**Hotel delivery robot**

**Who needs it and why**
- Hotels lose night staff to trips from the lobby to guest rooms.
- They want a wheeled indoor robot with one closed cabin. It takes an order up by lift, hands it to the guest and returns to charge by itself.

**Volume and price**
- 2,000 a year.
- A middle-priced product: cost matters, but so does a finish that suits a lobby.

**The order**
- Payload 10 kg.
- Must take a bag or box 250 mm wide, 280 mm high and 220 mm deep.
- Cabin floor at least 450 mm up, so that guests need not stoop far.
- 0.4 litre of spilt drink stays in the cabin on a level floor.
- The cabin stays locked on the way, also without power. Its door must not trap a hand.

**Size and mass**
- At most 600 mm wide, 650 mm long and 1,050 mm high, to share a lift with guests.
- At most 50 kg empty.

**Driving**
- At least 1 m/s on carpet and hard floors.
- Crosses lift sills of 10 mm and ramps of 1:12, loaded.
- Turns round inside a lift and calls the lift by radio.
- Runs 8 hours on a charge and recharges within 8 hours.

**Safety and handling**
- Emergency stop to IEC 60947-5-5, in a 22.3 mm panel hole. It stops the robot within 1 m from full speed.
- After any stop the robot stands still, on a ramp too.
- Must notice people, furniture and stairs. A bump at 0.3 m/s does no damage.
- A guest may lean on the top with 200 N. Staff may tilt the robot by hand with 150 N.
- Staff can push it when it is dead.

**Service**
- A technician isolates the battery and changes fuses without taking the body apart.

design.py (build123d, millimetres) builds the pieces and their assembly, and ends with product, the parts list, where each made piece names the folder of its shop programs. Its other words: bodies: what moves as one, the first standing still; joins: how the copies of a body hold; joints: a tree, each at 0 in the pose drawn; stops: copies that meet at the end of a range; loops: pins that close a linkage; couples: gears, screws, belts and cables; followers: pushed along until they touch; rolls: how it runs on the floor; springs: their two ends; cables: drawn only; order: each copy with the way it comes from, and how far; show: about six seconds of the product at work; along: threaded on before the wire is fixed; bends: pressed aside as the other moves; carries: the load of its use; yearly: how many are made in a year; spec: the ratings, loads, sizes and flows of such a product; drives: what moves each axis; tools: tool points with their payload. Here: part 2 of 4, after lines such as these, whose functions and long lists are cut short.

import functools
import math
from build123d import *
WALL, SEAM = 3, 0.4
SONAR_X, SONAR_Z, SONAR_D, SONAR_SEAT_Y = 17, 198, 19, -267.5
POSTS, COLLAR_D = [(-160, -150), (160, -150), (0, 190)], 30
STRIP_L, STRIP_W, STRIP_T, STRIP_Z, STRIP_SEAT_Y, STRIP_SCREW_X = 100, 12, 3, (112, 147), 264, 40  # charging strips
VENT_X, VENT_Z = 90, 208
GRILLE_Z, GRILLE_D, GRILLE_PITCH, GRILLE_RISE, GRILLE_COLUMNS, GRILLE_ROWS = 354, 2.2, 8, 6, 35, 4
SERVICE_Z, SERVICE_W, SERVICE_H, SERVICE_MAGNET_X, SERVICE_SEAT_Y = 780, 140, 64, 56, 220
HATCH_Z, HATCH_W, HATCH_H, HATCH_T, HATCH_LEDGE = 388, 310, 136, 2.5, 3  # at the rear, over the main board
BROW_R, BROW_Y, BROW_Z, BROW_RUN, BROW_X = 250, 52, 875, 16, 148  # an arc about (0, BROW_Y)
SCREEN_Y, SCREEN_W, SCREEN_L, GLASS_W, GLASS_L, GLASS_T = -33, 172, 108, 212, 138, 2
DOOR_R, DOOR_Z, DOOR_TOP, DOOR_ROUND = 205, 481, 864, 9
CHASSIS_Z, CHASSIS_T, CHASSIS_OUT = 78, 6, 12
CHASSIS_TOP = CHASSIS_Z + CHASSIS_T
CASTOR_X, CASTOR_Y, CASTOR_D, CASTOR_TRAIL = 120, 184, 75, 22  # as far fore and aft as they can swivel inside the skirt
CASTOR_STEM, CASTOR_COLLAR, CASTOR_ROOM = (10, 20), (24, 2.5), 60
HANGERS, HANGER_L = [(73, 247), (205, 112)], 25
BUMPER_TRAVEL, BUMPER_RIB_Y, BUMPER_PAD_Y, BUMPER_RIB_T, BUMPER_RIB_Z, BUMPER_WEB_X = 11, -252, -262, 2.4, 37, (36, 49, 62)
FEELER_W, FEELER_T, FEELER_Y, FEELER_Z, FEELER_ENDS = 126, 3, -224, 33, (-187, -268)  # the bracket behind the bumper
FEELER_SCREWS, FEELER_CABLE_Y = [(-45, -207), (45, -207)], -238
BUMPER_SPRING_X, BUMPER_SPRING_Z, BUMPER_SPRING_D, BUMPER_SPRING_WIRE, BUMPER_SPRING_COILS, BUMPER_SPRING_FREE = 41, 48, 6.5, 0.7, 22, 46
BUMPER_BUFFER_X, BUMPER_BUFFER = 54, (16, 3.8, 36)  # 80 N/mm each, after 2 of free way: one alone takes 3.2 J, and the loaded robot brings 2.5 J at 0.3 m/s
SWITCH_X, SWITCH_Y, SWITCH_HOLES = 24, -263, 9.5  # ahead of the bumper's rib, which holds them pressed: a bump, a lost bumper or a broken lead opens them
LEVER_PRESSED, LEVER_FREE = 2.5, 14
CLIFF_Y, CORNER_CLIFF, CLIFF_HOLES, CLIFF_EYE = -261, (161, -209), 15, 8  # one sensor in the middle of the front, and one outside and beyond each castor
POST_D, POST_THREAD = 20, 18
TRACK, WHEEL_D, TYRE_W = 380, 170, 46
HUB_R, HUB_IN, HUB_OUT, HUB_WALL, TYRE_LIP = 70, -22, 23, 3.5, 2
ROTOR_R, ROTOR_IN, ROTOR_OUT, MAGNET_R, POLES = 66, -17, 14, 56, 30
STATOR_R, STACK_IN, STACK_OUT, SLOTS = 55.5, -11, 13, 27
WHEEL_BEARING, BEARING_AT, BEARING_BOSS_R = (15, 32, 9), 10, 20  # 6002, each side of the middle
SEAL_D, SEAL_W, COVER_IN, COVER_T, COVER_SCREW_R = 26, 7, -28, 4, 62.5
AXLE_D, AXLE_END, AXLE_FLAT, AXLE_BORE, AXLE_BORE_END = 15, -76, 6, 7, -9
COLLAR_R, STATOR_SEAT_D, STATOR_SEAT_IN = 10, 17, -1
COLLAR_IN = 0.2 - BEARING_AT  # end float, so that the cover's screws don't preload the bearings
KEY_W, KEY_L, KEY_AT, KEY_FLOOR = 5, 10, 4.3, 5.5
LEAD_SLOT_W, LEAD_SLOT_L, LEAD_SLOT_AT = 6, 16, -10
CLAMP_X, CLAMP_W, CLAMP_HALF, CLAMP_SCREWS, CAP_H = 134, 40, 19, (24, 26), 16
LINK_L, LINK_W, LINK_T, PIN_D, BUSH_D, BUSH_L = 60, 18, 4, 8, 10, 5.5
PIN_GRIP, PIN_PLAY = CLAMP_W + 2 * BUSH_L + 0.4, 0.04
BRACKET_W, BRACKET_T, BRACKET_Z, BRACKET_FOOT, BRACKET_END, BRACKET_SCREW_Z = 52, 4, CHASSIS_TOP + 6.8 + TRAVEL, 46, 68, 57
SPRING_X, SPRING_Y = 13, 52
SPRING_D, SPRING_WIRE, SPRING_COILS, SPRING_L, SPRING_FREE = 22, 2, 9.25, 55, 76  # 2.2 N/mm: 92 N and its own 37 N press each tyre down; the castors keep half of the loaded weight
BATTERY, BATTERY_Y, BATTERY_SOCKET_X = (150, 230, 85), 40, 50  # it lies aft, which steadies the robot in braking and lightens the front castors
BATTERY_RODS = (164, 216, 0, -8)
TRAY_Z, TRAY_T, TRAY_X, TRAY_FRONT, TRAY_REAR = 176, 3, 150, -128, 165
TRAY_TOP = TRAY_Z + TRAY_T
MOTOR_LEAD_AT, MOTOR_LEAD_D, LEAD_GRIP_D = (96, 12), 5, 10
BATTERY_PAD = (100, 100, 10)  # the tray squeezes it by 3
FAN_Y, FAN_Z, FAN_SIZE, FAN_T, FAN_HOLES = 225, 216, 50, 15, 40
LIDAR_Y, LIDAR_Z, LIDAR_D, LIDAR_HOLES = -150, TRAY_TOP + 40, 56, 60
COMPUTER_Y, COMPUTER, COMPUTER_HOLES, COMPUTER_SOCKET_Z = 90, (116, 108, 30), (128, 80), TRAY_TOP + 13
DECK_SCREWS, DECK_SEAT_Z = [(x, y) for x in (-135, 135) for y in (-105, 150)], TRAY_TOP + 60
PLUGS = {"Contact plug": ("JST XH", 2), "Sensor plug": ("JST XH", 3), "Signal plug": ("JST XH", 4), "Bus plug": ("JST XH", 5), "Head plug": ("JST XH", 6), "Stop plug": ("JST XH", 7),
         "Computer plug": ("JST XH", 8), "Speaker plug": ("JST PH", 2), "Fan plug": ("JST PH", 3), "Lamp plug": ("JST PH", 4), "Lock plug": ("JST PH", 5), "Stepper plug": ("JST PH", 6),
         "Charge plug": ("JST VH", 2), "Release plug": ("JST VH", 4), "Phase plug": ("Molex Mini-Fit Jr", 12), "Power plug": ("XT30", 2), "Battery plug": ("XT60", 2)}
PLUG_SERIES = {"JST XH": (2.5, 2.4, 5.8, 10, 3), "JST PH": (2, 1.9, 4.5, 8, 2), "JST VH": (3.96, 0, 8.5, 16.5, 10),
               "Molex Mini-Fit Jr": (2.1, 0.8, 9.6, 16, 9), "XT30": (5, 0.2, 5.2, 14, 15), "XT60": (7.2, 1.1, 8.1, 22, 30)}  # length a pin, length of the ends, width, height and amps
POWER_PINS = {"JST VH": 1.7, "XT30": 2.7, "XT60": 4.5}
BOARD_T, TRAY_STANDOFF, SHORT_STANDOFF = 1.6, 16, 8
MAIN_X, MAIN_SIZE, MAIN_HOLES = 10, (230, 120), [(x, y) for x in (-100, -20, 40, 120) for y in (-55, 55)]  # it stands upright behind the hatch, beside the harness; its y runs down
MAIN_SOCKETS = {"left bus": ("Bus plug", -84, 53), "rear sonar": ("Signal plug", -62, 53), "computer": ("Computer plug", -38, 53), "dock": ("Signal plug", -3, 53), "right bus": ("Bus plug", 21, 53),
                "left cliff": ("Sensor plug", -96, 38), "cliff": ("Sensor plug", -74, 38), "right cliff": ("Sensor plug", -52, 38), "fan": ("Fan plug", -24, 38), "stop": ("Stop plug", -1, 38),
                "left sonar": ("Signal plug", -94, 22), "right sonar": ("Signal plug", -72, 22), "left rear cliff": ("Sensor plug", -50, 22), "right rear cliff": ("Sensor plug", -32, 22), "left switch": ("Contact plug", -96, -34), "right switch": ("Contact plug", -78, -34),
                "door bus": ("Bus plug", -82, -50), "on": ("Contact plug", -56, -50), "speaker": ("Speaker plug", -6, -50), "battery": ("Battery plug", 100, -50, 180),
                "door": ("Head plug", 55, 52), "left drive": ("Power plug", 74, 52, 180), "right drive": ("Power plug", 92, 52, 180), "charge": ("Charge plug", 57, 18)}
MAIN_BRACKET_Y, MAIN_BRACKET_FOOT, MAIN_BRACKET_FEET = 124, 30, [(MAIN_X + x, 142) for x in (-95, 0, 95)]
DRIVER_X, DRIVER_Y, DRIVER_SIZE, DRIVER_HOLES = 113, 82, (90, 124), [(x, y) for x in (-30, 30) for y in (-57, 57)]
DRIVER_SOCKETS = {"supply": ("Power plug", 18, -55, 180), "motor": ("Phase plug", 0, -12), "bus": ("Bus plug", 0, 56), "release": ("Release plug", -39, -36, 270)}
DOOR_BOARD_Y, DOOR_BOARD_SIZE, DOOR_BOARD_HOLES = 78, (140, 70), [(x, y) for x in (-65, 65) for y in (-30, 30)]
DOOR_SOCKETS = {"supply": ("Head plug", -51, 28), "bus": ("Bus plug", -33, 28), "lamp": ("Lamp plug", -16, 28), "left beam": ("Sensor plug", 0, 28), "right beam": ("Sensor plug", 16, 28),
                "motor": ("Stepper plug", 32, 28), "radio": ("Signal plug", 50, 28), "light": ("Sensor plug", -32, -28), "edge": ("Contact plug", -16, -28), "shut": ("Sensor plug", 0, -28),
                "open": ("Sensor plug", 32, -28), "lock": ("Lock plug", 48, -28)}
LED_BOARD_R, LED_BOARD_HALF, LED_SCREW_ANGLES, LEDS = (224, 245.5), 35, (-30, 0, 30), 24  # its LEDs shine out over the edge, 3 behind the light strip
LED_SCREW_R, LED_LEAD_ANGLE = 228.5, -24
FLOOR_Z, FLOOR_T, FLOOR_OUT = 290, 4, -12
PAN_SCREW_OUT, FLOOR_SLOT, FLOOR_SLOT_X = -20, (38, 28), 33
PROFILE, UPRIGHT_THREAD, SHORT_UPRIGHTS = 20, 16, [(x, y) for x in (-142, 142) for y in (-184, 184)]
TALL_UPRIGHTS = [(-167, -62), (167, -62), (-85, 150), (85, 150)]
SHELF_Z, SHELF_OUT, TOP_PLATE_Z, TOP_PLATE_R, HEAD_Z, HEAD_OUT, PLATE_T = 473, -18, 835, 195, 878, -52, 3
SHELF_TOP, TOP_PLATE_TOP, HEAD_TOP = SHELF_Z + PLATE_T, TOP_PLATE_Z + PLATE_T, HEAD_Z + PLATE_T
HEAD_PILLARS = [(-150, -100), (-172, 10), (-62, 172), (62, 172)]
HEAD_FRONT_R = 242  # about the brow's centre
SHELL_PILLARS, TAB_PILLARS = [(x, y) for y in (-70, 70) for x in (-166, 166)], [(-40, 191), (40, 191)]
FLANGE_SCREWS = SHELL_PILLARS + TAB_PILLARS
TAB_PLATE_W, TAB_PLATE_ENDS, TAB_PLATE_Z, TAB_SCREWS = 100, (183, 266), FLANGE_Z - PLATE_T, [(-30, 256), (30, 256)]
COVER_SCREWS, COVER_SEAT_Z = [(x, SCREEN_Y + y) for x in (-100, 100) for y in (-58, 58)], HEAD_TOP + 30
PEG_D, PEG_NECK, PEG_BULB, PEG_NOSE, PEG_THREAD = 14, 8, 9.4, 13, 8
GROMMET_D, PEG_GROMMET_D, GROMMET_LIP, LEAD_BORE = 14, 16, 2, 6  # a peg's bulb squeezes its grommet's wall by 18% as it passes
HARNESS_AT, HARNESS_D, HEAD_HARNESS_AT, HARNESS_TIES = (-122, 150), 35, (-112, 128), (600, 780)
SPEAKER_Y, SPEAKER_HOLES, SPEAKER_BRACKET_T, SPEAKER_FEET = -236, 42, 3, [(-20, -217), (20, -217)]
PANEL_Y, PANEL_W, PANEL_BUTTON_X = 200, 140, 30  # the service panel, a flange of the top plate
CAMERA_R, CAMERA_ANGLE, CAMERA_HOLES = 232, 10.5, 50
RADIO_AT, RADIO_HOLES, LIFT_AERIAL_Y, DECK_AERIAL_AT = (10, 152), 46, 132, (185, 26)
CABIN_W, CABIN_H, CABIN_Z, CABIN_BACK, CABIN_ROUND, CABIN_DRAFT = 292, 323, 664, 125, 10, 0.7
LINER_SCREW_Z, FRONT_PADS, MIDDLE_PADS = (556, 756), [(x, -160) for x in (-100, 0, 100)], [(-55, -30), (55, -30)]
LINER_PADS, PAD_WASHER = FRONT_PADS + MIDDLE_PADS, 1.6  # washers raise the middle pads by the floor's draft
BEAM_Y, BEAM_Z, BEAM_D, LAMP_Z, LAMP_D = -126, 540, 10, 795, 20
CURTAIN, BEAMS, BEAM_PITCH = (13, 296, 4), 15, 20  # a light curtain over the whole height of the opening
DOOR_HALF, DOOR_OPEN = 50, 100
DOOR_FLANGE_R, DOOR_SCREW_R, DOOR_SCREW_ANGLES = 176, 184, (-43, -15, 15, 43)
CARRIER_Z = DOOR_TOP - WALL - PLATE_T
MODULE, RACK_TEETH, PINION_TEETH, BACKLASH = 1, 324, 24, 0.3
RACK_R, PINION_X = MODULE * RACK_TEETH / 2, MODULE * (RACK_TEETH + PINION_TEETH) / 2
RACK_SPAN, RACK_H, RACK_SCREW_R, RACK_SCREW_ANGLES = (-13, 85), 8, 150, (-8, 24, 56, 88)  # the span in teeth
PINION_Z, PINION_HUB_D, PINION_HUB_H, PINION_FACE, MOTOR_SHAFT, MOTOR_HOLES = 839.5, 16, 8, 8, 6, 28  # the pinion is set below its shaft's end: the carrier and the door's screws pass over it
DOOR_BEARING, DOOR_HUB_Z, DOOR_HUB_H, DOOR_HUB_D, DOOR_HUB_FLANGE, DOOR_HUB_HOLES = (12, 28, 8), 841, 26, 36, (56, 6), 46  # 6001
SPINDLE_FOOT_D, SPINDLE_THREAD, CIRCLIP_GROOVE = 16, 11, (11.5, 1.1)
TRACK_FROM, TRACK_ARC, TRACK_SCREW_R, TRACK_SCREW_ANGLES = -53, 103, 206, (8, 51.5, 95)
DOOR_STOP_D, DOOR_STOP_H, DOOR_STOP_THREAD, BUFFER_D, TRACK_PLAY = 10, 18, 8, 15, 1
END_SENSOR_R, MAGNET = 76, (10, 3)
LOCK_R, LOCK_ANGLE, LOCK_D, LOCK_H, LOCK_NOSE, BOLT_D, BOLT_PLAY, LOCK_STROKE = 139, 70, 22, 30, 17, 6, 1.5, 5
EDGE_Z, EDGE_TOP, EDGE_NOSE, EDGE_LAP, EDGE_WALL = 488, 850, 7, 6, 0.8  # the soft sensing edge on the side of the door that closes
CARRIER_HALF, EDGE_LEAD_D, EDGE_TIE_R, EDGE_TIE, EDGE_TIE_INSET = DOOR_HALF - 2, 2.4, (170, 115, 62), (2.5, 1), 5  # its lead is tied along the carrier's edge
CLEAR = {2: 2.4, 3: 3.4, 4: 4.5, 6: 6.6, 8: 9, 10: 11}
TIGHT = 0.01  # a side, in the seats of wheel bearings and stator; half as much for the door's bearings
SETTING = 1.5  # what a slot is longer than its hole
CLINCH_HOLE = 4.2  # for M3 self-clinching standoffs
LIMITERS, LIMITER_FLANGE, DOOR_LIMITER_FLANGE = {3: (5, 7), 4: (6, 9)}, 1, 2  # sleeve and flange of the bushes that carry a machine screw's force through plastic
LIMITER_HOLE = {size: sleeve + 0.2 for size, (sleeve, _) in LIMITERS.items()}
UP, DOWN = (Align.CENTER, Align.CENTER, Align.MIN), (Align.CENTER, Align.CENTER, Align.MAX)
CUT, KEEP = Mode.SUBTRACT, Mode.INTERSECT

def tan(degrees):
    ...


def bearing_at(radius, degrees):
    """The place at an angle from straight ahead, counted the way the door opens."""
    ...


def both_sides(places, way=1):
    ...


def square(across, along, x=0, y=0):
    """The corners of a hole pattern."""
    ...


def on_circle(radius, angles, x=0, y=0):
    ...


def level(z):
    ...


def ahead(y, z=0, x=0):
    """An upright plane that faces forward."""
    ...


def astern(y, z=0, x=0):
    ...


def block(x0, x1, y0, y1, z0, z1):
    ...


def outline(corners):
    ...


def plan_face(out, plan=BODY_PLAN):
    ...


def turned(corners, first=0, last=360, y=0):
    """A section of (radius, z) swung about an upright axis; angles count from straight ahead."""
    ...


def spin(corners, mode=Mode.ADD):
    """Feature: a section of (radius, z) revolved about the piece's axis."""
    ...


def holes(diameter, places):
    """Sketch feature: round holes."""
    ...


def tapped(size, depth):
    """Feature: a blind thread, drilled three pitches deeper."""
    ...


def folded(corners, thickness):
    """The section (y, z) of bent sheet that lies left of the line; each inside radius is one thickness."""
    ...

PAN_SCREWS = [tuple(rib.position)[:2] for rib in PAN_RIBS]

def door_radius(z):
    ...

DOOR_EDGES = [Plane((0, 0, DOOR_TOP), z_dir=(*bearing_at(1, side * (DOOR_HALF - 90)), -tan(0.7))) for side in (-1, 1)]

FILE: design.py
PIN_GROOVE, PIN_END, PIN_HEAD, CLIP_GROOVE = -PIN_GRIP - 1.6, -PIN_GRIP - 5, (13, 2.5), (6, 0.8)


def make_link_pin():
    r, head_r = (PIN_D - PIN_PLAY) / 2, PIN_HEAD[0] / 2
    with BuildPart() as pin:
        spin([(0, PIN_END), (r - 0.6, PIN_END), (r, PIN_END + 0.6), (r, 0), (head_r, 0), (head_r, PIN_HEAD[1]), (0, PIN_HEAD[1])])
        with Locations(level(PIN_GROOVE - CLIP_GROOVE[1])):
            add(tube(PIN_HEAD[0], *CLIP_GROOVE), mode=CUT)  # for a DIN 6799 clip, size 6
    return pin.part


SPRING_BRACKET_LINE = [(CLAMP_HALF + BRACKET_T, BRACKET_FOOT), (CLAMP_HALF + BRACKET_T, BRACKET_Z), (BRACKET_END, BRACKET_Z)]


def make_spring_bracket():
    with BuildPart() as bracket:
        with BuildSketch(Plane.YZ):
            add(folded(SPRING_BRACKET_LINE, BRACKET_T))
        extrude(amount=BRACKET_W / 2, both=True)
        with BuildSketch(level(BRACKET_Z)):  # slots, as the links draw the bracket forward when they swing
            with Locations(both_sides([(SPRING_X, SPRING_Y + 1)])):
                SlotOverall(11.5, CLEAR[8], rotation=90)
        extrude(amount=BRACKET_T, mode=CUT)
        with Locations([astern(CLAMP_HALF, BRACKET_SCREW_Z, side * CLAMP_SCREWS[0] / 2) for side in (-1, 1)]):
            Hole(CLEAR[6] / 2)
    return bracket.part


def tube(outside, bore, length):
    with BuildPart() as ring:
        Cylinder(outside / 2, length, align=UP)
        Hole(bore / 2)
    return ring.part


def make_wheel_spring():
    return tube(SPRING_D, SPRING_D - 2 * SPRING_WIRE, SPRING_L)


def make_bumper_spring():
    return tube(BUMPER_SPRING_D, BUMPER_SPRING_D - 2 * BUMPER_SPRING_WIRE, FEELER_Y - BUMPER_PAD_Y)


FEELER_LINE = [(FEELER_ENDS[1], FEELER_Z), (FEELER_Y + FEELER_T, FEELER_Z), (FEELER_Y + FEELER_T, CHASSIS_Z - FEELER_T), (FEELER_ENDS[0], CHASSIS_Z - FEELER_T)]
SWITCH_SCREWS = both_sides([(SWITCH_X - SWITCH_HOLES / 2, SWITCH_Y), (SWITCH_X + SWITCH_HOLES / 2, SWITCH_Y), (CLIFF_HOLES / 2, CLIFF_Y)])
BUMPER_SEATS = [Location(ahead(FEELER_Y, BUMPER_SPRING_Z, side * x)) for x in (BUMPER_SPRING_X, BUMPER_BUFFER_X) for side in (-1, 1)]


def make_bumper_bracket():
    with BuildPart() as bracket:
        with BuildSketch(Plane.YZ):
            add(folded(FEELER_LINE, FEELER_T))
        extrude(amount=FEELER_W / 2, both=True)
        with BuildSketch(level(CHASSIS_Z)):  # slots, by which the switches are set to the bumper
            with Locations(FEELER_SCREWS):
                SlotCenterToCenter(SETTING, CLEAR[6], rotation=90)
        extrude(amount=-FEELER_T, mode=CUT)
        with Locations(BUMPER_SEATS):
            Hole(4 / 2)  # for M4 self-clinching studs
        with Locations([(x, y, FEELER_Z) for x, y in SWITCH_SCREWS]):
            Hole(2 / 2)
        with Locations((0, CLIFF_Y, FEELER_Z)):  # the cliff sensor looks down through this
            Hole(CLIFF_EYE / 2)
    return bracket.part


def make_post():
    length = FLOOR_Z - CHASSIS_TOP
    with BuildPart() as post:
        Cylinder(POST_D / 2, length, align=UP)
        chamfer(post.edges().filter_by(GeomType.CIRCLE), 0.8)
        with Locations(level(length), Rot(180, 0, 0)):
            tapped(8, POST_THREAD)
    return post.part


def make_charging_strip():
    with BuildPart() as strip:
        with BuildSketch():
            SlotOverall(STRIP_L, STRIP_W)
        extrude(amount=STRIP_T)
        with Locations([(x, 0, STRIP_T) for x in (-STRIP_SCREW_X, STRIP_SCREW_X)]):
            CounterSinkHole(CLEAR[3] / 2, 6.72 / 2, counter_sink_angle=90)  # ISO 10642 M3
    return strip.part


TRAY_LINE = [(LIDAR_Y - 40, TRAY_Z), (FAN_Y + TRAY_T, TRAY_Z), (FAN_Y + TRAY_T, FAN_Z + 28)]
LIDAR_SCREWS = square(LIDAR_HOLES, LIDAR_HOLES, 0, LIDAR_Y)
DRIVERS = [(-DRIVER_X, DRIVER_Y), (DRIVER_X, DRIVER_Y)]
TRAY_STANDOFFS = [(u + x, v + y) for u, v in DRIVERS for x, y in DRIVER_HOLES]


def make_board_tray():
    """Holds the battery down, and carries drivers, computer, lidar and fan."""
    nose, fan_in, fan_out = LIDAR_HOLES / 2 + 8, VENT_X - 32, VENT_X + 32
    with BuildPart() as tray:
        with BuildSketch(Plane.YZ):
            add(folded(TRAY_LINE, TRAY_T))
        extrude(amount=TRAY_X, both=True)
        with BuildSketch(level(TRAY_Z)):
            add(outline([(nose, TRAY_LINE[0][0], 5), (nose, TRAY_FRONT, 5), (TRAY_X, TRAY_FRONT, 8), (TRAY_X, TRAY_REAR, 8), (fan_out, TRAY_REAR, 5), (fan_out, FAN_Y + 9), (fan_in, FAN_Y + 9),
                         (fan_in, TRAY_REAR, 5), (-TRAY_X, TRAY_REAR, 8), (-TRAY_X, TRAY_FRONT, 8), (-nose, TRAY_FRONT, 5), (-nose, TRAY_LINE[0][0], 5)]))
            holes(CLEAR[6], square(*BATTERY_RODS))
            holes(CLINCH_HOLE, TRAY_STANDOFFS)
            holes(LEAD_GRIP_D, both_sides([MOTOR_LEAD_AT]))
            with Locations(both_sides([(TRAY_X, MOTOR_LEAD_AT[1])])):  # a motor's lead slides in from the side, with its plug on
                Rectangle(2 * (TRAY_X - MOTOR_LEAD_AT[0]), MOTOR_LEAD_D + 1, mode=CUT)
            holes(CLEAR[4], DECK_SCREWS)
            holes(CLEAR[3], LIDAR_SCREWS)
            holes(3, square(*COMPUTER_HOLES, 0, COMPUTER_Y))
        extrude(amount=100, mode=KEEP)
        with BuildSketch(ahead(FAN_Y, FAN_Z, VENT_X)):
            Circle(FAN_SIZE / 2 - 2)
            with GridLocations(FAN_HOLES, FAN_HOLES, 2, 2):
                Circle(3 / 2)
        extrude(amount=-TRAY_T, mode=CUT)
    return tray.part


def make_battery_pad():
    with BuildPart() as pad:
        with BuildSketch():
            RectangleRounded(*BATTERY_PAD[:2], 8)
        extrude(amount=BATTERY_PAD[2])
    return pad.part


# ---------------------------------------------------------------- hub motor

def hub_radius(z):
    return HUB_R - (z - HUB_IN) * tan(1)


def make_wheel_hub(stock=0):
    """With stock: the die casting, whose seats have draft and are still to be turned."""
    seat_r, seat_floor, inside, lean = WHEEL_BEARING[1] / 2 - TIGHT, BEARING_AT + WHEEL_BEARING[2], HUB_OUT - HUB_WALL, 2 * stock
    lead = 0.5 - stock * 0.6
    with BuildPart() as hub:
        spin([(0, HUB_OUT), (hub_radius(HUB_OUT), HUB_OUT, 4), (HUB_R, HUB_IN), (ROTOR_R - stock + lead, HUB_IN), (ROTOR_R - stock, HUB_IN + lead),
              (ROTOR_R - stock - lean, ROTOR_OUT - stock), (ROTOR_R - 1.8, ROTOR_OUT - stock), (ROTOR_R - 2.2, inside, 1.5), (BEARING_BOSS_R + 0.5, inside, 1.5), (BEARING_BOSS_R, BEARING_AT),
              (seat_r - stock + lead, BEARING_AT), (seat_r - stock, BEARING_AT + lead), (seat_r - stock - lean / 1.5, seat_floor - stock), (seat_r - 2.5 + stock, seat_floor - stock), (seat_r - 3.5, seat_floor + 1), (0, seat_floor + 1)])
    return hub.part


def make_wheel_cover(stock=0):
    """With stock: the die casting."""
    seat_r, seat_floor, outside, rim = WHEEL_BEARING[1] / 2 - TIGHT, -BEARING_AT - WHEEL_BEARING[2], ROTOR_IN - COVER_T, ROTOR_R - 0.02
    lead = 0.5 - stock * 0.6
    with BuildPart() as cover:
        spin([(rim + 2 * stock, outside), (rim + stock, ROTOR_IN + stock - lead), (rim + stock - lead, ROTOR_IN + stock), (MAGNET_R + 2 + stock, ROTOR_IN + stock), (MAGNET_R + 1, ROTOR_IN - 1),
              (BEARING_BOSS_R + 0.5, ROTOR_IN - 1, 1.5), (BEARING_BOSS_R, -BEARING_AT), (seat_r - stock + lead, -BEARING_AT), (seat_r - stock, -BEARING_AT - lead), (seat_r - 2.3 * stock, seat_floor + stock),
              (SEAL_D / 2 - stock, seat_floor + stock), (SEAL_D / 2 - 2.3 * stock, COVER_IN), (seat_r + 1, COVER_IN), (seat_r + 1.3, outside, 1)])
        if not stock:
            with PolarLocations(COVER_SCREW_R, 6):
                Hole(CLEAR[3] / 2)
    return cover.part


def make_tyre():
    """Vulcanised onto the blasted and primed hub, with a lip round each edge of the rim."""
    r, half = WHEEL_D / 2, TYRE_W / 2
    with BuildPart() as tyre:
        spin([(HUB_R - TYRE_LIP, -half), (r - 1, -half, 6), (r, -4), (r, 4), (r - 1, half, 6), (HUB_R - TYRE_LIP, half)])
        add(make_wheel_hub(), mode=CUT)
    return tyre.part


def make_axle():
    r, seat_r, end = AXLE_D / 2, STATOR_SEAT_D / 2 + TIGHT, BEARING_AT + WHEEL_BEARING[2]
    with BuildPart() as axle:
        spin([(AXLE_BORE / 2, AXLE_END), (r - 1, AXLE_END), (r, AXLE_END + 2), (r, COLLAR_IN), (COLLAR_R, COLLAR_IN), (COLLAR_R, STATOR_SEAT_IN), (seat_r, STATOR_SEAT_IN), (seat_r, BEARING_AT - 0.3),
              (seat_r - 0.3, BEARING_AT), (r, BEARING_AT), (r, end - 0.5), (r - 0.5, end), (0, end), (0, AXLE_BORE_END + AXLE_BORE / 2 * tan(20)), (AXLE_BORE / 2, AXLE_BORE_END)])
        add(block(-r, r, AXLE_FLAT, r, AXLE_END, AXLE_END + CLAMP_W + 1), mode=CUT)  # the flat for the clamp
        for floor, at, length, width in ((KEY_FLOOR, KEY_AT, KEY_L, KEY_W), (0, LEAD_SLOT_AT, LEAD_SLOT_L, LEAD_SLOT_W)):  # DIN 6885 keyway, and the way out for the lead
            with BuildSketch(astern(floor, at)):
                SlotOverall(length, width, rotation=90)
            extrude(amount=COLLAR_R + 1, mode=CUT)
    return axle.part


def make_stator_core():
    with BuildPart() as core:
        with BuildSketch(level(STACK_IN)):
            Circle(STATOR_R)
            Circle(30, mode=CUT)
            with PolarLocations(0, SLOTS, 180 / SLOTS):
                Polygon((35, -1.8), (53, -3.9), (53.5, -1), (57, -1), (57, 1), (53.5, 1), (53, 3.9), (35, 1.8), align=None, mode=CUT)
        extrude(amount=STACK_OUT - STACK_IN)
        bore = STATOR_SEAT_D / 2
        spin([(bore, STATOR_SEAT_IN), (31, STATOR_SEAT_IN), (31, STATOR_SEAT_IN + 3), (14, STATOR_SEAT_IN + 3), (14, BEARING_AT - 1), (bore, BEARING_AT - 1)])
        add(block(-KEY_W / 2, KEY_W / 2, 0, KEY_FLOOR + KEY_W + 0.3, STACK_IN, STACK_OUT), mode=CUT)
        add(block(-6, 6, 12, 16, STATOR_SEAT_IN - 6, STATOR_SEAT_IN))  # terminal of the lead
    return core.part


def make_stator_winding():
    with BuildPart() as coil:
        with BuildSketch(Plane.YZ.offset(37)):
            with Locations((0, (STACK_IN + STACK_OUT) / 2)):
                Rectangle(8.2, STACK_OUT - STACK_IN + 7)
                Rectangle(4.8, STACK_OUT - STACK_IN, mode=CUT)
        extrude(amount=15)
    with BuildPart() as winding:
        spin([(36, STACK_IN - 1), (39, STACK_IN - 1), (39, STACK_IN - 3), (36, STACK_IN - 3)])  # the wires from coil to coil
        with PolarLocations(0, SLOTS):
            add(coil.part)
    return winding.part


def make_rotor_ring():
    with BuildPart() as ring:
        spin([(MAGNET_R + 3, ROTOR_IN), (ROTOR_R - 0.03, ROTOR_IN), (ROTOR_R - 0.03, ROTOR_OUT - 1), (ROTOR_R - 1, ROTOR_OUT), (MAGNET_R + 3, ROTOR_OUT)])
        with BuildSketch(level(STACK_IN)):
            with PolarLocations(MAGNET_R + 2, POLES):
                Rectangle(4, 10.5)
        extrude(amount=STACK_OUT - STACK_IN)
        with Locations(level(ROTOR_IN)), PolarLocations(COVER_SCREW_R, 6):
            Cylinder(3 / 2, 8, align=UP, mode=CUT)
    return ring.part


def make_encoder_reader():
    with BuildPart() as reader:
        add(block(-12, 12, -27, -12, STATOR_SEAT_IN - 4, STATOR_SEAT_IN))
        add(block(-3, 3, -21, -15.5, -BEARING_AT + 2.6, STATOR_SEAT_IN - 4))
    return reader.part


# ---------------------------------------------------------------- frame of the body

def upright_section():
    """20 x 20 profile with 6 mm slots."""
    with BuildSketch() as shape:
        RectangleRounded(PROFILE, PROFILE, 1.5)
        with PolarLocations(0, 4):
            Polygon((4.2, -3), (6.8, -5.6), (8.2, -5.6), (8.2, -3), (11, -3), (11, 3), (8.2, 3), (8.2, 5.6), (6.8, 5.6), (4.2, 3), align=None, mode=CUT)
        Circle(5 / 2, mode=CUT)
    return shape.face()


def upright(length):
    with BuildPart() as bar:
        extrude(upright_section(), length)
        with Locations(level(length), Rot(180, 0, 0)):
            Cylinder(6 / 2, UPRIGHT_THREAD, align=DOWN, mode=CUT)
    return bar.part


def make_short_upright():
    return upright(SHELF_Z - FLOOR_Z - FLOOR_T)


def make_tall_upright():
    with BuildPart() as profile:
        add(upright(TOP_PLATE_Z - SHELF_TOP))
        with Locations([astern(0, z - SHELF_TOP) for z in LINER_SCREW_Z]):
            Hole(CLEAR[4] / 2)
    return profile.part


FLOOR_SLOTS = both_sides([(FLOOR_SLOT_X, POSTS[2][1])])


def make_floor_plate():
    with BuildPart() as plate:
        with BuildSketch():
            add(plan_face(FLOOR_OUT))
            with GridLocations(140, 0, 2, 1):
                RectangleRounded(100, 200, 20, mode=CUT)
            with Locations(FLOOR_SLOTS):  # harness
                SlotOverall(*FLOOR_SLOT, mode=CUT)
            holes(CLEAR[8], POSTS)
            holes(CLEAR[6], SHORT_UPRIGHTS)
            holes(CLEAR[4], PAN_SCREWS)
            holes(4, SPEAKER_FEET + MAIN_BRACKET_FEET)
        extrude(amount=FLOOR_T)
    return plate.part


SPEAKER_LINE = [(SPEAKER_Y, GRILLE_Z + 32), (SPEAKER_Y, FLOOR_Z + FLOOR_T), (SPEAKER_Y + 28, FLOOR_Z + FLOOR_T)]


def make_speaker_bracket():
    with BuildPart() as bracket:
        with BuildSketch(Plane.YZ):
            add(folded(SPEAKER_LINE, SPEAKER_BRACKET_T))
        extrude(amount=32, both=True)
        with Locations([(x, y, FLOOR_Z) for x, y in SPEAKER_FEET]):
            Hole(CLEAR[4] / 2)
        with Locations(ahead(SPEAKER_Y, GRILLE_Z)):
            Hole(24)
            with GridLocations(SPEAKER_HOLES, SPEAKER_HOLES, 2, 2):
                Hole(3 / 2)
    return bracket.part


MAIN_BRACKET_LINE = [(MAIN_BRACKET_Y, HATCH_Z + MAIN_SIZE[1] / 2 + 2), (MAIN_BRACKET_Y, FLOOR_Z + FLOOR_T), (MAIN_BRACKET_Y + MAIN_BRACKET_FOOT, FLOOR_Z + FLOOR_T)]
MAIN_BACK = Location(Plane((0, MAIN_BRACKET_Y, HATCH_Z), (1, 0, 0), (0, 1, 0)))
MAIN_STANDOFFS = [MAIN_BACK * Pos(place) for place in MAIN_HOLES]


def make_board_bracket():
    """Holds the main board upright, facing the rear hatch."""
    with BuildPart() as bracket:
        with BuildSketch(Plane.YZ.offset(MAIN_X)):
            add(folded(MAIN_BRACKET_LINE, PLATE_T))
        extrude(amount=MAIN_SIZE[0] / 2 + 2, both=True)
        with Locations([(x, y, FLOOR_Z) for x, y in MAIN_BRACKET_FEET]):
            Hole(CLEAR[4] / 2)
        with Locations(MAIN_STANDOFFS):
            Hole(CLINCH_HOLE / 2)
    return bracket.part


TRACK_SCREWS = on_circle(TRACK_SCREW_R, [TRACK_FROM + k * TRACK_ARC + a for k in (0, 1) for a in TRACK_SCREW_ANGLES])


def make_shelf():
    with BuildPart() as plate:
        with BuildSketch():
            add(plan_face(SHELF_OUT))
            with Locations((0, 55)):
                RectangleRounded(180, 100, 20, mode=CUT)
            holes(HARNESS_D, [HARNESS_AT])
            holes(CLEAR[6], SHORT_UPRIGHTS + TALL_UPRIGHTS + LINER_PADS)
            holes(3, TRACK_SCREWS)
        extrude(amount=PLATE_T)
    return plate.part


TOP_PLATE_LINE = [(-TOP_PLATE_R - 1, TOP_PLATE_Z), (PANEL_Y - PLATE_T, TOP_PLATE_Z), (PANEL_Y - PLATE_T, SERVICE_Z - 22)]
RACK_ENDS = [360 * tooth / RACK_TEETH for tooth in RACK_SPAN]
BUFFER_R = RACK_R - 3
BUFFER_OFF = math.degrees(math.asin(BUFFER_D / 2 / BUFFER_R))
DOOR_BUFFERS = on_circle(BUFFER_R, (RACK_ENDS[0] - BUFFER_OFF, RACK_ENDS[1] + DOOR_OPEN + BUFFER_OFF))
MOTOR_SCREWS = on_circle(MOTOR_HOLES / 2, (45, 135, 225, 315), PINION_X)


def make_top_plate():
    """Carries the door's spindle and motor; its rear flange is the service panel."""
    with BuildPart() as plate:
        with BuildSketch(Plane.YZ):
            add(folded(TOP_PLATE_LINE, PLATE_T))
        extrude(amount=TOP_PLATE_R + 1, both=True)
        with BuildSketch(level(TOP_PLATE_TOP)):
            Circle(TOP_PLATE_R)
            Rectangle(PANEL_W, PANEL_Y + 5, align=(Align.CENTER, Align.MIN))
            SlotCenterToCenter(SETTING, CLEAR[6], mode=CUT)  # the spindle is shifted in this to set the backlash
            SlotArc(Edge.make_line(HEAD_HARNESS_AT, Vector(HARNESS_AT) * 2 - Vector(HEAD_HARNESS_AT)), HARNESS_D + 3, mode=CUT)  # a notch for the harness
            holes(22.2, [(PINION_X, 0)])  # the gearbox's pilot
            holes(CLEAR[3], MOTOR_SCREWS)
            holes(CLEAR[6], TALL_UPRIGHTS)
            holes(CLEAR[4], HEAD_PILLARS + DOOR_BUFFERS)
        extrude(amount=-100, mode=KEEP)
        with BuildSketch(astern(PANEL_Y, SERVICE_Z)):
            with GridLocations(PANEL_BUTTON_X, 0, 3, 1):
                Circle(16.2 / 2)
            with GridLocations(2 * SERVICE_MAGNET_X, 0, 2, 1):
                Circle(CLEAR[4] / 2)
        extrude(amount=-PLATE_T, mode=CUT)
    return plate.part


CAMERAS = [Pos(0, BROW_Y, HEAD_TOP) * Rot(0, 0, a) * Pos(0, -CAMERA_R) for a in (-CAMERA_ANGLE, CAMERA_ANGLE)]
END_SENSORS = [Rot(0, 0, a) * Pos(0, -END_SENSOR_R, HEAD_Z) * Rot(0, 180, 0) for a in (0, DOOR_OPEN)]
CAMERA_SCREWS = [tuple((place * Pos(side * CAMERA_HOLES / 2, 25)).position)[:2] for place in CAMERAS for side in (-1, 1)]
END_SENSOR_SCREWS = [tuple((place * Pos(side * 7, -4)).position)[:2] for place in END_SENSORS for side in (-1, 1)]
RADIO_SCREWS = [(RADIO_AT[0] + side * RADIO_HOLES / 2, RADIO_AT[1]) for side in (-1, 1)]
LED_SCREWS = on_circle(LED_SCREW_R, LED_SCREW_ANGLES, 0, BROW_Y)
LED_LEAD = on_circle(LED_SCREW_R, [LED_LEAD_ANGLE], 0, BROW_Y)[0]
DOOR_BOARD_SCREWS = [(x, DOOR_BOARD_Y + y) for x, y in DOOR_BOARD_HOLES]
END_SENSOR_LEADS = on_circle(END_SENSOR_R - 22, (0, DOOR_OPEN))
LOCK_AT, EDGE_LEAD = bearing_at(LOCK_R, LOCK_ANGLE), bearing_at(DOOR_HUB_D, -150)


def make_head_plate():
    with BuildPart() as plate:
        with BuildSketch():
            add(plan_face(HEAD_OUT))
            with Locations((0, BROW_Y)):
                Circle(HEAD_FRONT_R, mode=KEEP)
            holes(HARNESS_D, [HEAD_HARNESS_AT])
            holes(PEG_GROMMET_D, COVER_SCREWS)
            holes(GROMMET_D, END_SENSOR_LEADS + [LED_LEAD, EDGE_LEAD])
            holes(16.2, [LOCK_AT])
            SlotCenterToCenter(SETTING, CLEAR[6], mode=CUT)
            holes(CLEAR[4], HEAD_PILLARS + FLANGE_SCREWS)
            holes(CLINCH_HOLE, LED_SCREWS + DOOR_BOARD_SCREWS)
            holes(3, CAMERA_SCREWS + END_SENSOR_SCREWS + RADIO_SCREWS)
        extrude(amount=PLATE_T)
    return plate.part


PEG_L, PEG_GRIP = COVER_SEAT_Z - HEAD_TOP - GROMMET_LIP, PLATE_T + 2 * GROMMET_LIP
PEG_PROFILE = [(PEG_NECK / 2 - 1, -PEG_NOSE), (PEG_BULB / 2, 3 - PEG_NOSE), (PEG_BULB / 2, -PEG_GRIP - 1.2), (PEG_NECK / 2, -PEG_GRIP), (PEG_NECK / 2, 0), (PEG_D / 2, 0)]


def make_cover_peg():
    """Carries the top cover, and clips into a grommet; its bulb has a ramp of 30 degrees each way."""
    with BuildPart() as peg:
        spin([(0, -PEG_NOSE), *PEG_PROFILE, (PEG_D / 2, PEG_L - 0.5), (PEG_D / 2 - 0.5, PEG_L), (0, PEG_L)])
        with Locations(level(PEG_L)):
            tapped(3, PEG_THREAD)
    return peg.part


def make_tab_plate():
    """Reaches through the body shell into the tab, and takes a hand's pull there."""
    half, (front, rear) = TAB_PLATE_W / 2, TAB_PLATE_ENDS
    with BuildPart() as plate:
        with BuildSketch():
            add(outline([(half, front, 4), (half, rear, 12), (-half, rear, 12), (-half, front, 4)]))
            holes(CLEAR[4], TAB_PILLARS)
            holes(CLEAR[3], TAB_SCREWS)
        extrude(amount=PLATE_T)
    return plate.part


# ---------------------------------------------------------------- door drive

SPINDLE_L, SPINDLE_FOOT = HEAD_Z - TOP_PLATE_TOP, DOOR_HUB_Z - TOP_PLATE_TOP


def make_door_spindle():
    r, groove = DOOR_BEARING[0] / 2, SPINDLE_FOOT + DOOR_HUB_H
    with BuildPart() as spindle:
        spin([(0, 0), (SPINDLE_FOOT_D / 2, 0), (SPINDLE_FOOT_D / 2, SPINDLE_FOOT), (r, SPINDLE_FOOT), (r, SPINDLE_L - 0.6), (r - 0.6, SPINDLE_L), (0, SPINDLE_L)])
        with Locations(level(groove)):
            add(tube(SPINDLE_FOOT_D, *CIRCLIP_GROOVE), mode=CUT)  # for a DIN 471 circlip, 12 x 1
        with Locations(level(SPINDLE_L), Rot(180, 0, 0)):
            tapped(6, SPINDLE_THREAD)
    return spindle.part


def make_door_hub():
    seat_r, width = (DOOR_BEARING[1] - TIGHT) / 2, DOOR_BEARING[2]
    with BuildPart() as hub:
        Cylinder(DOOR_HUB_D / 2, DOOR_HUB_H, align=UP)
        Hole(seat_r - 2)
        with Locations(level(DOOR_HUB_H), Rot(180, 0, 0)):
            Cylinder(seat_r, width, align=DOWN, mode=CUT)
        rims = hub.edges().filter_by(GeomType.CIRCLE).group_by(Axis.Z)
        chamfer(rims[0] + rims[-1], 0.5)
        with BuildSketch(level(CARRIER_Z - DOOR_HUB_Z)):
            Circle(DOOR_HUB_FLANGE[0] / 2)
            Circle(seat_r + 1, mode=CUT)
            holes(4, DOOR_HUB_SCREWS)
        extrude(amount=-DOOR_HUB_FLANGE[1])
    return hub.part


DOOR_HUB_SCREWS = on_circle(DOOR_HUB_HOLES / 2, (0, 90, 180, 270))
CARRIER_EDGE = Pos(0, 0, CARRIER_Z) * Rot(0, 0, -CARRIER_HALF)


def sector(inner, outer, first, last):
    """A part of a ring; angles count from straight ahead."""
    arcs = [Edge.make_circle(r, Plane.XY, first - 90, last - 90) for r in (inner, outer)]
    face = Face(Wire(arcs + [Edge.make_line(arcs[0] @ end, arcs[1] @ end) for end in (0, 1)]))
    return face if face.normal_at().Z > 0 else -face


def make_door_carrier():
    with BuildPart() as carrier:
        with BuildSketch() as shape:
            Circle(34)
            add(sector(20, DOOR_SCREW_R + 8, -CARRIER_HALF, CARRIER_HALF))
            add(sector(20, RACK_SCREW_R + 7, 0, RACK_ENDS[1]))
            for first, last in ((-38, -8), (8, 38), (54, 84)):
                add(sector(55, LOCK_R - 10, first, last), mode=CUT)
            fillet([v for v in shape.vertices() if math.hypot(v.X, v.Y) > 40], 5)
            Circle(DOOR_HUB_D / 2 + 0.1, mode=CUT)
            holes(CLEAR[4], DOOR_HUB_SCREWS)
            holes(CLEAR[3], [tuple((CARRIER_EDGE * Pos(EDGE_TIE_INSET, -r)).position)[:2] for r in EDGE_TIE_R])
            holes(BOLT_D + BOLT_PLAY, [LOCK_AT])  # the lock's bolt drops into this when the door is shut
            holes(3, on_circle(DOOR_SCREW_R, DOOR_SCREW_ANGLES) + on_circle(RACK_SCREW_R, RACK_SCREW_ANGLES))
        extrude(amount=PLATE_T)
    return carrier.part


def tooth_half(teeth, radius):
    """Half the angle that a 20 degree involute tooth takes up at that radius."""
    involute = lambda angle: math.tan(angle) - angle
    pitch_r, pressure = MODULE * teeth / 2, math.radians(20)
    return math.degrees((math.pi * MODULE - BACKLASH) / (4 * pitch_r) + involute(pressure) - involute(math.acos(min(1, pitch_r * math.cos(pressure) / radius))))

def make_door_rack():
    root, tip, step = RACK_R - 1.25 * MODULE, RACK_R + MODULE, 360 / RACK_TEETH
    flanks = [bearing_at(r, (k + 0.5) * step + way * tooth_half(RACK_TEETH, r)) for k in range(*RACK_SPAN) for r, way in ((root, -1), (tip, -1), (tip, 1), (root, 1))]
    with BuildPart() as rack:
        with BuildSketch():
            Polygon((0, 0), bearing_at(root, RACK_ENDS[0]), *flanks, bearing_at(root, RACK_ENDS[1]), align=None)
        extrude(amount=-RACK_H)
        add(turned([(0, 0), (RACK_SCREW_R - 6, 0), (RACK_SCREW_R - 5.9, -WALL), (root - 3.1, -WALL), (root - 2.9, -RACK_H), (0, -RACK_H)], -60, 150), mode=CUT)  # cored out to a flange and a rim
        with Locations(on_circle(RACK_SCREW_R, RACK_SCREW_ANGLES)):
            Hole(LIMITER_HOLE[3] / 2)
    return rack.part


def make_door_pinion():
    pitch_r = MODULE * PINION_TEETH / 2
    root, base = pitch_r - 1.25 * MODULE, pitch_r * math.cos(math.radians(20))
    flank = lambda way: [Vector(r, 0).rotate(Axis.Z, way * tooth_half(PINION_TEETH, r)) for r in (root - 0.5, base, pitch_r, pitch_r + MODULE)]
    with BuildSketch() as tooth:
        with BuildLine():
            for way in (-1, 1):
                Line(flank(way)[:2])
                ThreePointArc(flank(way)[1:])
            for end in (0, -1):
                Line(flank(-1)[end], flank(1)[end])
        make_face()
    with BuildPart() as pinion:
        Cylinder(PINION_HUB_D / 2, PINION_HUB_H, align=UP)
        with BuildSketch(level(PINION_HUB_H)):
            Circle(root)
            with PolarLocations(0, PINION_TEETH):
                add(tooth.sketch)
        extrude(amount=PINION_FACE)
        Hole(MOTOR_SHAFT / 2)
        with Locations(Plane((0, 0, PINION_HUB_H / 2), z_dir=(1, 0, 0))):  # M4 set screw on the shaft's flat
            Cylinder(4 / 2, PINION_HUB_D, align=UP, mode=CUT)
    return pinion.part


def make_door_stop():
    """Stands in a rubber sleeve at each end of the rack's way."""
    with BuildPart() as stop:
        Cylinder(DOOR_STOP_D / 2, DOOR_STOP_H, align=UP)
        chamfer(stop.edges().filter_by(GeomType.CIRCLE), 0.5)
        with Locations(Rot(180, 0, 0)):
            tapped(4, DOOR_STOP_THREAD)
    return stop.part


def make_door_track():
    """The curved channel in which the door's lower edge runs."""
    outer, inner = door_radius(DOOR_Z) + TRACK_PLAY, door_radius(DOOR_Z) - WALL - TRACK_PLAY
    with BuildPart() as track:
        add(turned([(TRACK_SCREW_R - 5, 0), (outer + 2.4, 0), (outer + 2.2, 10), (outer + 0.9, 10), (outer + 0.15, 9), (outer, WALL), (inner, WALL), (inner - 0.15, 9), (inner - 0.9, 10),
                    (inner - 2.2, 10), (inner - 2.4, WALL), (TRACK_SCREW_R - 4.9, WALL)], 0.1, TRACK_ARC - 0.1))
        with Locations(on_circle(TRACK_SCREW_R, TRACK_SCREW_ANGLES)):
            Hole(LIMITER_HOLE[3] / 2)
    return track.part


# ---------------------------------------------------------------- circuit boards

def board(size, screws, sockets, middle=0):
    with BuildPart() as laminate:
        with BuildSketch():
            with Locations((middle, 0)):
                RectangleRounded(*size, 3)
            holes(3.2, screws)
            for plug, x, y, *turn in sockets.values():
                series, pins = PLUGS[plug]
                if series in POWER_PINS:
                    with Locations(Location((x, y), sum(turn))), GridLocations(PLUG_SERIES[series][0], 0, pins, 1):
                        Circle(POWER_PINS[series] / 2, mode=CUT)
        extrude(amount=BOARD_T)
    return laminate.part


def make_main_board():
    return board(MAIN_SIZE, MAIN_HOLES, MAIN_SOCKETS, MAIN_X)


def make_driver_board():
    return board(DRIVER_SIZE, DRIVER_HOLES, DRIVER_SOCKETS)


def make_door_board():
    return board(DOOR_BOARD_SIZE, DOOR_BOARD_HOLES, DOOR_SOCKETS)


def make_light_board():
    with BuildPart() as laminate:
        with BuildSketch():
            add(sector(*LED_BOARD_R, -LED_BOARD_HALF, LED_BOARD_HALF))
            holes(3.2, on_circle(LED_SCREW_R, LED_SCREW_ANGLES))
        extrude(amount=BOARD_T)
    return laminate.part


# ---------------------------------------------------------------- bought units

CASTOR_AXLE = Location((0, CASTOR_TRAIL, CASTOR_D / 2 - CHASSIS_Z), (0, 90, 0))


def make_castor_stem():
    with BuildPart() as stem:
        Cylinder(CASTOR_STEM[0] / 2, CASTOR_STEM[1], align=UP)
        chamfer(stem.edges().group_by(Axis.Z)[-1], 1)
        with BuildSketch(level(CASTOR_STEM[1])):  # a key holds it while the nut is tightened from above
            RegularPolygon(2.5, 6, major_radius=False)
        extrude(amount=-4, mode=CUT)
        Cylinder(CASTOR_COLLAR[0] / 2, CASTOR_COLLAR[1], align=DOWN)
        Cylinder(5.5, 34, align=DOWN)
    return stem.part


def make_castor_fork():
    with BuildPart() as fork:
        with Locations(CASTOR_AXLE):
            Cylinder(CASTOR_D / 2 - 4, 16)
        with Locations((0, 0, -CASTOR_COLLAR[1] - 0.2)):
            Cylinder(7.9, 36, align=DOWN)
        Cylinder(5.55, 34.2, align=DOWN, mode=CUT)
        with Locations(CASTOR_AXLE):
            Hole(4.05)
    return fork.part


def make_castor_wheels():
    r = CASTOR_D / 2
    half = [(0, 25), (7, 25), (8, 23), (r - 9, 23), (r - 8, 25), (r, 25, 3), (r, 8.2, 3), (4, 8.2)]
    with BuildPart() as wheels:
        spin(half + [(c[0], -c[1], *c[2:]) for c in reversed(half)])
    return wheels.part


def make_battery():
    with BuildPart() as pack:
        Box(*BATTERY, align=UP)
        fillet(pack.edges().filter_by(Axis.Z), 6)
        with Locations((BATTERY_SOCKET_X, -BATTERY[1] / 2 - 3, BATTERY[2] / 2)):  # socket
            Box(18, 6, 10)
    return pack.part


def make_computer():
    width, length, height = COMPUTER
    with BuildPart() as computer:
        with BuildSketch():
            RectangleRounded(COMPUTER_HOLES[0] + 10, COMPUTER_HOLES[1] + 10, 3)
            holes(CLEAR[3], square(*COMPUTER_HOLES))
        extrude(amount=2)
        Box(width, length, height, align=UP)
        with Locations(level(height)), GridLocations(8, 0, 13, 1):  # cooling fins
            Box(5, length, 7, align=DOWN, mode=CUT)
        with Locations(level(COMPUTER_SOCKET_Z - TRAY_TOP)), GridLocations(20, length, 5, 2):  # sockets
            Box(13, 8, 7)
    return computer.part


def make_lidar():
    with BuildPart() as lidar:
        with BuildSketch():
            RectangleRounded(LIDAR_HOLES + 10, LIDAR_HOLES + 10, 5)
            holes(CLEAR[3], square(LIDAR_HOLES, LIDAR_HOLES))
        extrude(amount=3)
        spin([(0, 0), (33, 0), (33, 27), (LIDAR_D / 2, 27), (LIDAR_D / 2, 36), (LIDAR_D / 2 - 2, 55, 2), (0, 55)])
    return lidar.part


def make_fan_frame():
    with BuildPart() as frame:
        with BuildSketch():
            RectangleRounded(FAN_SIZE, FAN_SIZE, 4)
            Circle(FAN_SIZE / 2 - 1.5, mode=CUT)
            holes(CLEAR[3], square(FAN_HOLES, FAN_HOLES))
        extrude(amount=FAN_T)
        Cylinder(12, 2.4, align=UP)
        with PolarLocations(0, 2, angular_range=180):
            Box(FAN_SIZE - 1, 3, 2.4, align=UP)
        Cylinder(3, FAN_T - 3, align=UP)
    return frame.part


def make_fan_rotor():
    with BuildPart() as rotor:
        spin([(3.05, 2.6), (12, 2.6), (12, FAN_T - 1), (0, FAN_T - 1), (0, FAN_T - 2.9), (3.05, FAN_T - 2.9)])
        with Locations(level(8.5)), PolarLocations(16, 7):
            Box(12, 11, 0.8, rotation=(45, 0, 0))
    return rotor.part


def make_stop_body():
    with BuildPart() as body:
        spin([(0, 5), (9.15, 5), (9.15, 11), (14.75, 11, 1.2), (14.75, 0), (11, 0), (11, -13), (0, -13)])
    return body.part


def make_stop_contacts():
    with BuildPart() as contacts:
        with BuildSketch(level(-13)):
            RectangleRounded(29.5, 29.5, 2)
        extrude(amount=-6)
        with Locations(level(-19)), GridLocations(10, 0, 2, 1):  # two normally closed blocks
            Box(9.7, 38, 28, align=DOWN)
    return contacts.part


def make_stop_head():
    with BuildPart() as head:
        spin([(0, 10), (9, 10), (9, 20), (20, 20, 1.5), (20, 39, 9.5), (0, 39)])
        with Locations(level(39)):  # the slot for the key that releases it
            Box(1.6, 6, 12, align=DOWN, mode=CUT)
    return head.part


def make_sonar():
    with BuildPart() as sonar:
        spin([(0, 1.5), (7, 1.5), (7.3, 2.2), (SONAR_D / 2, 2.2, 1), (SONAR_D / 2, 0), (8, 0), (8, -10), (7, -11), (7, -16), (0, -16)])
    return sonar.part


LEVER_ROOT = (-8.5, -7.8, 3.2)


def make_switch_case():
    with BuildPart() as case:
        add(block(-9.9, 9.9, -7.3, 2.9, 0, 6.4))
        with Locations(both_sides([(SWITCH_HOLES / 2, 0)])):
            Hole(2.35 / 2)
        with Locations((0, 6, 3.2)), GridLocations(8, 0, 3, 1):  # terminals
            Box(0.5, 6.4, 3.2)
    return case.part


def make_switch_lever():
    with BuildPart() as lever:
        with Locations(Location(LEVER_ROOT, -LEVER_PRESSED)):
            Cylinder(0.5, 3.6)
            Box(18, 0.3, 3.6, align=(Align.MIN, Align.CENTER, Align.CENTER))
    return lever.part


def make_cliff_sensor():
    with BuildPart() as sensor:
        with BuildSketch():
            RectangleRounded(CLIFF_HOLES + 6, 12, 1.5)
            holes(CLEAR[2], both_sides([(CLIFF_HOLES / 2, 0)]))
        extrude(amount=6.4)
        Cylinder(3, 1.5, align=DOWN)
    return sensor.part


def make_speaker():
    with BuildPart() as speaker:
        with BuildSketch():
            RectangleRounded(52, 52, 5)
            Circle(21, mode=CUT)
            holes(CLEAR[3], square(SPEAKER_HOLES, SPEAKER_HOLES))
        extrude(amount=1)
        spin([(0, -32), (20, -32), (20, -19), (15, -18), (23, -1), (23, 2), (19, 2), (8, -8), (0, -6)])
    return speaker.part


def make_door_motor():
    with BuildPart() as motor:
        Cylinder(11, 2, align=UP)
        Cylinder(18, 28, align=DOWN)  # gearbox
        with BuildSketch(level(-28)) as flange:  # NEMA 17
            Rectangle(42.3, 42.3)
            chamfer(flange.vertices(), 4.5)
        extrude(amount=-40)
        with Locations((0, 23, -62)):
            Box(14, 6, 6)
        with PolarLocations(MOTOR_HOLES / 2, 4, 45):
            Cylinder(3 / 2, 7, align=DOWN, mode=CUT)
        Cylinder(MOTOR_SHAFT / 2 + 0.03, 24.2, mode=CUT)
    return motor.part


def make_door_motor_shaft():
    with BuildPart() as shaft:
        spin([(0, -12), (MOTOR_SHAFT / 2 - 0.01, -12), (MOTOR_SHAFT / 2 - 0.01, 20.5), (MOTOR_SHAFT / 2 - 0.5, 21), (0, 21)])
        add(block(MOTOR_SHAFT / 2 - 0.5, 5, -5, 5, 5, 22), mode=CUT)
    return shaft.part


def make_door_lock():
    """From the shoulder that stands on the head plate; its threaded nose guides the bolt down to the carrier."""
    bore = BOLT_D / 2 + 0.03
    with BuildPart() as lock:
        spin([(0, LOCK_H), (LOCK_D / 2, LOCK_H, 1), (LOCK_D / 2, 0), (8, 0), (8, 0.8 - LOCK_NOSE), (7.2, -LOCK_NOSE), (bore, -LOCK_NOSE), (bore, LOCK_H / 2), (0, LOCK_H / 2)])
    return lock.part


def make_lock_bolt():
    r, tip, top = BOLT_D / 2, CARRIER_Z - 1 - HEAD_TOP, LOCK_H / 2 - LOCK_STROKE
    with BuildPart() as bolt:
        spin([(0, tip), (r - 1, tip), (r, tip + 1), (r, top), (0, top)])
    return bolt.part


def make_safety_edge():
    """A rubber profile that laps the door's edge; two conductors in its nose meet under 10 N."""
    band = lambda out: turned([(door_radius(z) + r, z) for r, z in ((-WALL - out, EDGE_Z), (out, EDGE_Z), (out, EDGE_TOP), (-WALL - out, EDGE_TOP))], -DOOR_HALF - 10, 10 - DOOR_HALF)
    with BuildPart() as edge:
        add(band(EDGE_WALL))
        split(bisect_by=DOOR_EDGES[0].offset(-EDGE_NOSE))
        split(bisect_by=DOOR_EDGES[0].offset(EDGE_LAP), keep=Keep.BOTTOM)
        add(band(0.05).split(DOOR_EDGES[0]), mode=CUT)
    return edge.part


def make_camera(width, height, tilt, lens):
    """A depth camera whose lenses look down by tilt."""
    face = Plane((0, 0, height), (1, 0, 0), (0, -1, -tan(tilt)))
    with BuildPart() as camera:
        add(block(-width / 2, width / 2, -1, 20, 0, height))
        split(bisect_by=face, keep=Keep.BOTTOM)
        with Locations(face * Pos(0, -0.7 * lens)), GridLocations(0.3 * width, 0, 3, 1):
            Cylinder(lens / 2, 1, mode=CUT)
        add(block(-30, 30, 20, 30, 0, 2))
        with Locations(both_sides([(CAMERA_HOLES / 2, 25)])):
            Hole(CLEAR[3] / 2)
    return camera.part


def make_end_sensor():
    with BuildPart() as sensor:
        add(block(-11.5, 11.5, -8, 0, 0, 2))
        add(block(-11.5, 11.5, 0, 6, 0, 6))
        with Locations(both_sides([(7, -4)])):
            Hole(CLEAR[3] / 2)
    return sensor.part


def make_radio():
    with BuildPart() as radio:
        with BuildSketch():
            RectangleRounded(RADIO_HOLES + 8, 22, 2)
            holes(CLEAR[3], both_sides([(RADIO_HOLES / 2, 0)]))
        extrude(amount=2)
        Box(36, 22, 10, align=UP)
    return radio.part


def make_aerial():
    with BuildPart() as aerial:
        Box(50, 14, 0.4, align=DOWN)
        Box(4, 4, 2.4, align=DOWN)
    return aerial.part


def make_screen_glass():
    with BuildPart() as glass:
        with BuildSketch():
            RectangleRounded(GLASS_W, GLASS_L, 2)
            Rectangle(SCREEN_W, SCREEN_L, mode=CUT)
        extrude(amount=GLASS_T)
    return glass.part


def make_screen_panel():
    with BuildPart() as panel:
        Box(SCREEN_W, SCREEN_L, GLASS_T, align=UP)
        Box(SCREEN_W + 10, SCREEN_L + 10, 5, align=DOWN)
        with Locations((-40, 0, -5)):  # its controller board
            Box(60, 44, 9, align=DOWN)
    return panel.part


def make_panel_button():
    with BuildPart() as button:
        spin([(0, 2), (6, 2), (6, 1.4), (6.5, 1.4), (6.5, 2), (8.2, 2), (9, 1), (9, 0), (8, 0), (8, -14), (7, -14), (7, -24), (0, -24)])
    return button.part


def make_debug_port():
    with BuildPart() as port:
        spin([(0, 2), (9, 2), (9, 0), (8, 0), (8, -14), (7, -14), (7, -24), (0, -24)])
        with BuildSketch(level(2)):
            SlotOverall(8.4, 2.6)  # USB-C
        extrude(amount=-7, mode=CUT)
    return port.part


def plug_in(diameter, length):
    """A round unit with a thin rim, bonded into a hole in the liner."""
    with BuildPart() as unit:
        spin([(0, 1), (diameter / 2 + 2, 1), (diameter / 2 + 2, 0), (diameter / 2 - 0.1, 0), (diameter / 2 - 0.1, 1 - length), (diameter / 2 - 0.5, -length), (0, -length)])
    return unit.part


def make_beam_sensor():
    """One bar of the light curtain, about the boss that takes its lead through the liner."""
    width, height, depth = CURTAIN
    with BuildPart() as bar:
        Cylinder(BEAM_D / 2 - 0.1, 12, align=DOWN)
        with Locations((CABIN_Z - BEAM_Z, 0)):
            Box(height, width, depth, align=UP)
            with Locations(level(depth)), GridLocations(BEAM_PITCH, 0, BEAMS, 1):
                Cylinder(2, 0.5, align=DOWN, mode=CUT)
    return bar.part


def make_plug(name):
    series, pins = PLUGS[name]
    pitch, ends, width, height, _ = PLUG_SERIES[series]
    length = pins * pitch + ends
    with BuildPart() as plug:
        Box(length, width, height - 3, align=UP)
        Box(length - 1.4, width - 1.4, height, align=UP)
        with Locations((0, width / 2 - 0.6, height - 3)):
            Box(3, 1.2, 2, align=UP)
    return plug.part


# ---------------------------------------------------------------- standard parts

HEADS = {"ISO7380": {3: (5.7, 1.65), 4: (7.6, 2.2), 6: (10.5, 3.3)}, "ISO4762": {6: (10, 6), 8: (13, 8)}, "ISO7045": {2: (4, 1.6)},
         "TAPPING": {2.9: (5.5, 2.4), 3.5: (6.6, 2.9), 4.2: (8, 3.5)}, "ISO10642": {3: (6.72, 0), 8: (17.92, 0)}, "ISO4017": {8: (13, 5.3)}, "ISO4026": {4: (4, 0)}}
NUTS = {3: (5.5, 2.4), 6: (10, 5.2), 8: (13, 6.8), 10: (16, 8.4), 16: (19, 3)}
PILLARS = {3: (5.5, 8), 4: (7, 10)}  # across flats, and depth of each thread


@functools.cache
def make_screw(kind, size, length):
    (across, high), r = HEADS[kind][size], size / 2
    rim = across / 2
    head = {"ISO4762": [(r, 0), (rim, 0), (rim, high * 0.9), (rim * 0.9, high)], "ISO7380": [(r, 0), (rim, 0), (rim, high * 0.2), (rim * 0.8, high * 0.65), (rim * 0.45, high)],
            "ISO10642": [(r, r - rim), (rim, 0)], "ISO4017": [(r, high)], "ISO4026": [(r, 0)]}.get(kind, [(r, 0), (rim, 0), (rim, high * 0.55), (rim * 0.65, high)])
    with BuildPart() as screw:
        spin([(0, -length), (r * 0.8, -length), (r, r * 0.2 - length), *head, (0, high)])
        with BuildSketch(level(high)):
            if kind in ("TAPPING", "ISO7045"):
                Rectangle(size, size / 5)
                Rectangle(size / 5, size)
            else:
                RegularPolygon({"ISO4017": rim, "ISO4762": r * 0.8, "ISO4026": r * 0.5}.get(kind, r * 0.62), 6, major_radius=False)
        extrude(amount=-high if kind == "ISO4017" else -size * 0.35, mode=Mode.ADD if kind == "ISO4017" else CUT)
    return screw.part


def make_nut(size, insert=0):
    flats, high = NUTS[size]
    with BuildPart() as nut:
        with BuildSketch():
            RegularPolygon(flats / 2, 6, major_radius=False)
        extrude(amount=high)
        Cylinder(flats * 0.46, high + insert, align=UP)
        Hole(size / 2)
    return nut.part


def make_hanger():
    """ISO 7379 shoulder screw, from the shoulder's seat down."""
    with BuildPart() as screw:
        spin([(0, 9.5), (2.5, 9.5), (2.5, 0), (2.99, 0), (2.99, -HANGER_L), (5, -HANGER_L), (5, -HANGER_L - 4.5), (0, -HANGER_L - 4.5)])
        with BuildSketch(level(-HANGER_L - 4.5)):
            RegularPolygon(1.5, 6, major_radius=False)
        extrude(amount=2.5, mode=CUT)
    return screw.part


def make_pillar(size, length):
    flats, depth = PILLARS[size]
    with BuildPart() as pillar:
        with BuildSketch():
            RegularPolygon(flats / 2, 6, major_radius=False)
        extrude(amount=length)
        with Locations(level(length), Rot(180, 0, 0)):
            Cylinder(size / 2, depth, align=DOWN, mode=CUT)
    return pillar.part


def make_limiter(size, flange=LIMITER_FLANGE):
    """From the face under its flange; the sleeve is as long as the wall is thick, and stands on metal."""
    with BuildPart() as limiter:
        Cylinder(LIMITERS[size][0] / 2, WALL, align=DOWN)
        Cylinder(LIMITERS[size][1] / 2, flange, align=UP)
        Hole(size / 2 + 0.15)
    return limiter.part


SLOT_NUT = (-0.4, -5.4)  # its top and bottom, from the upright's face
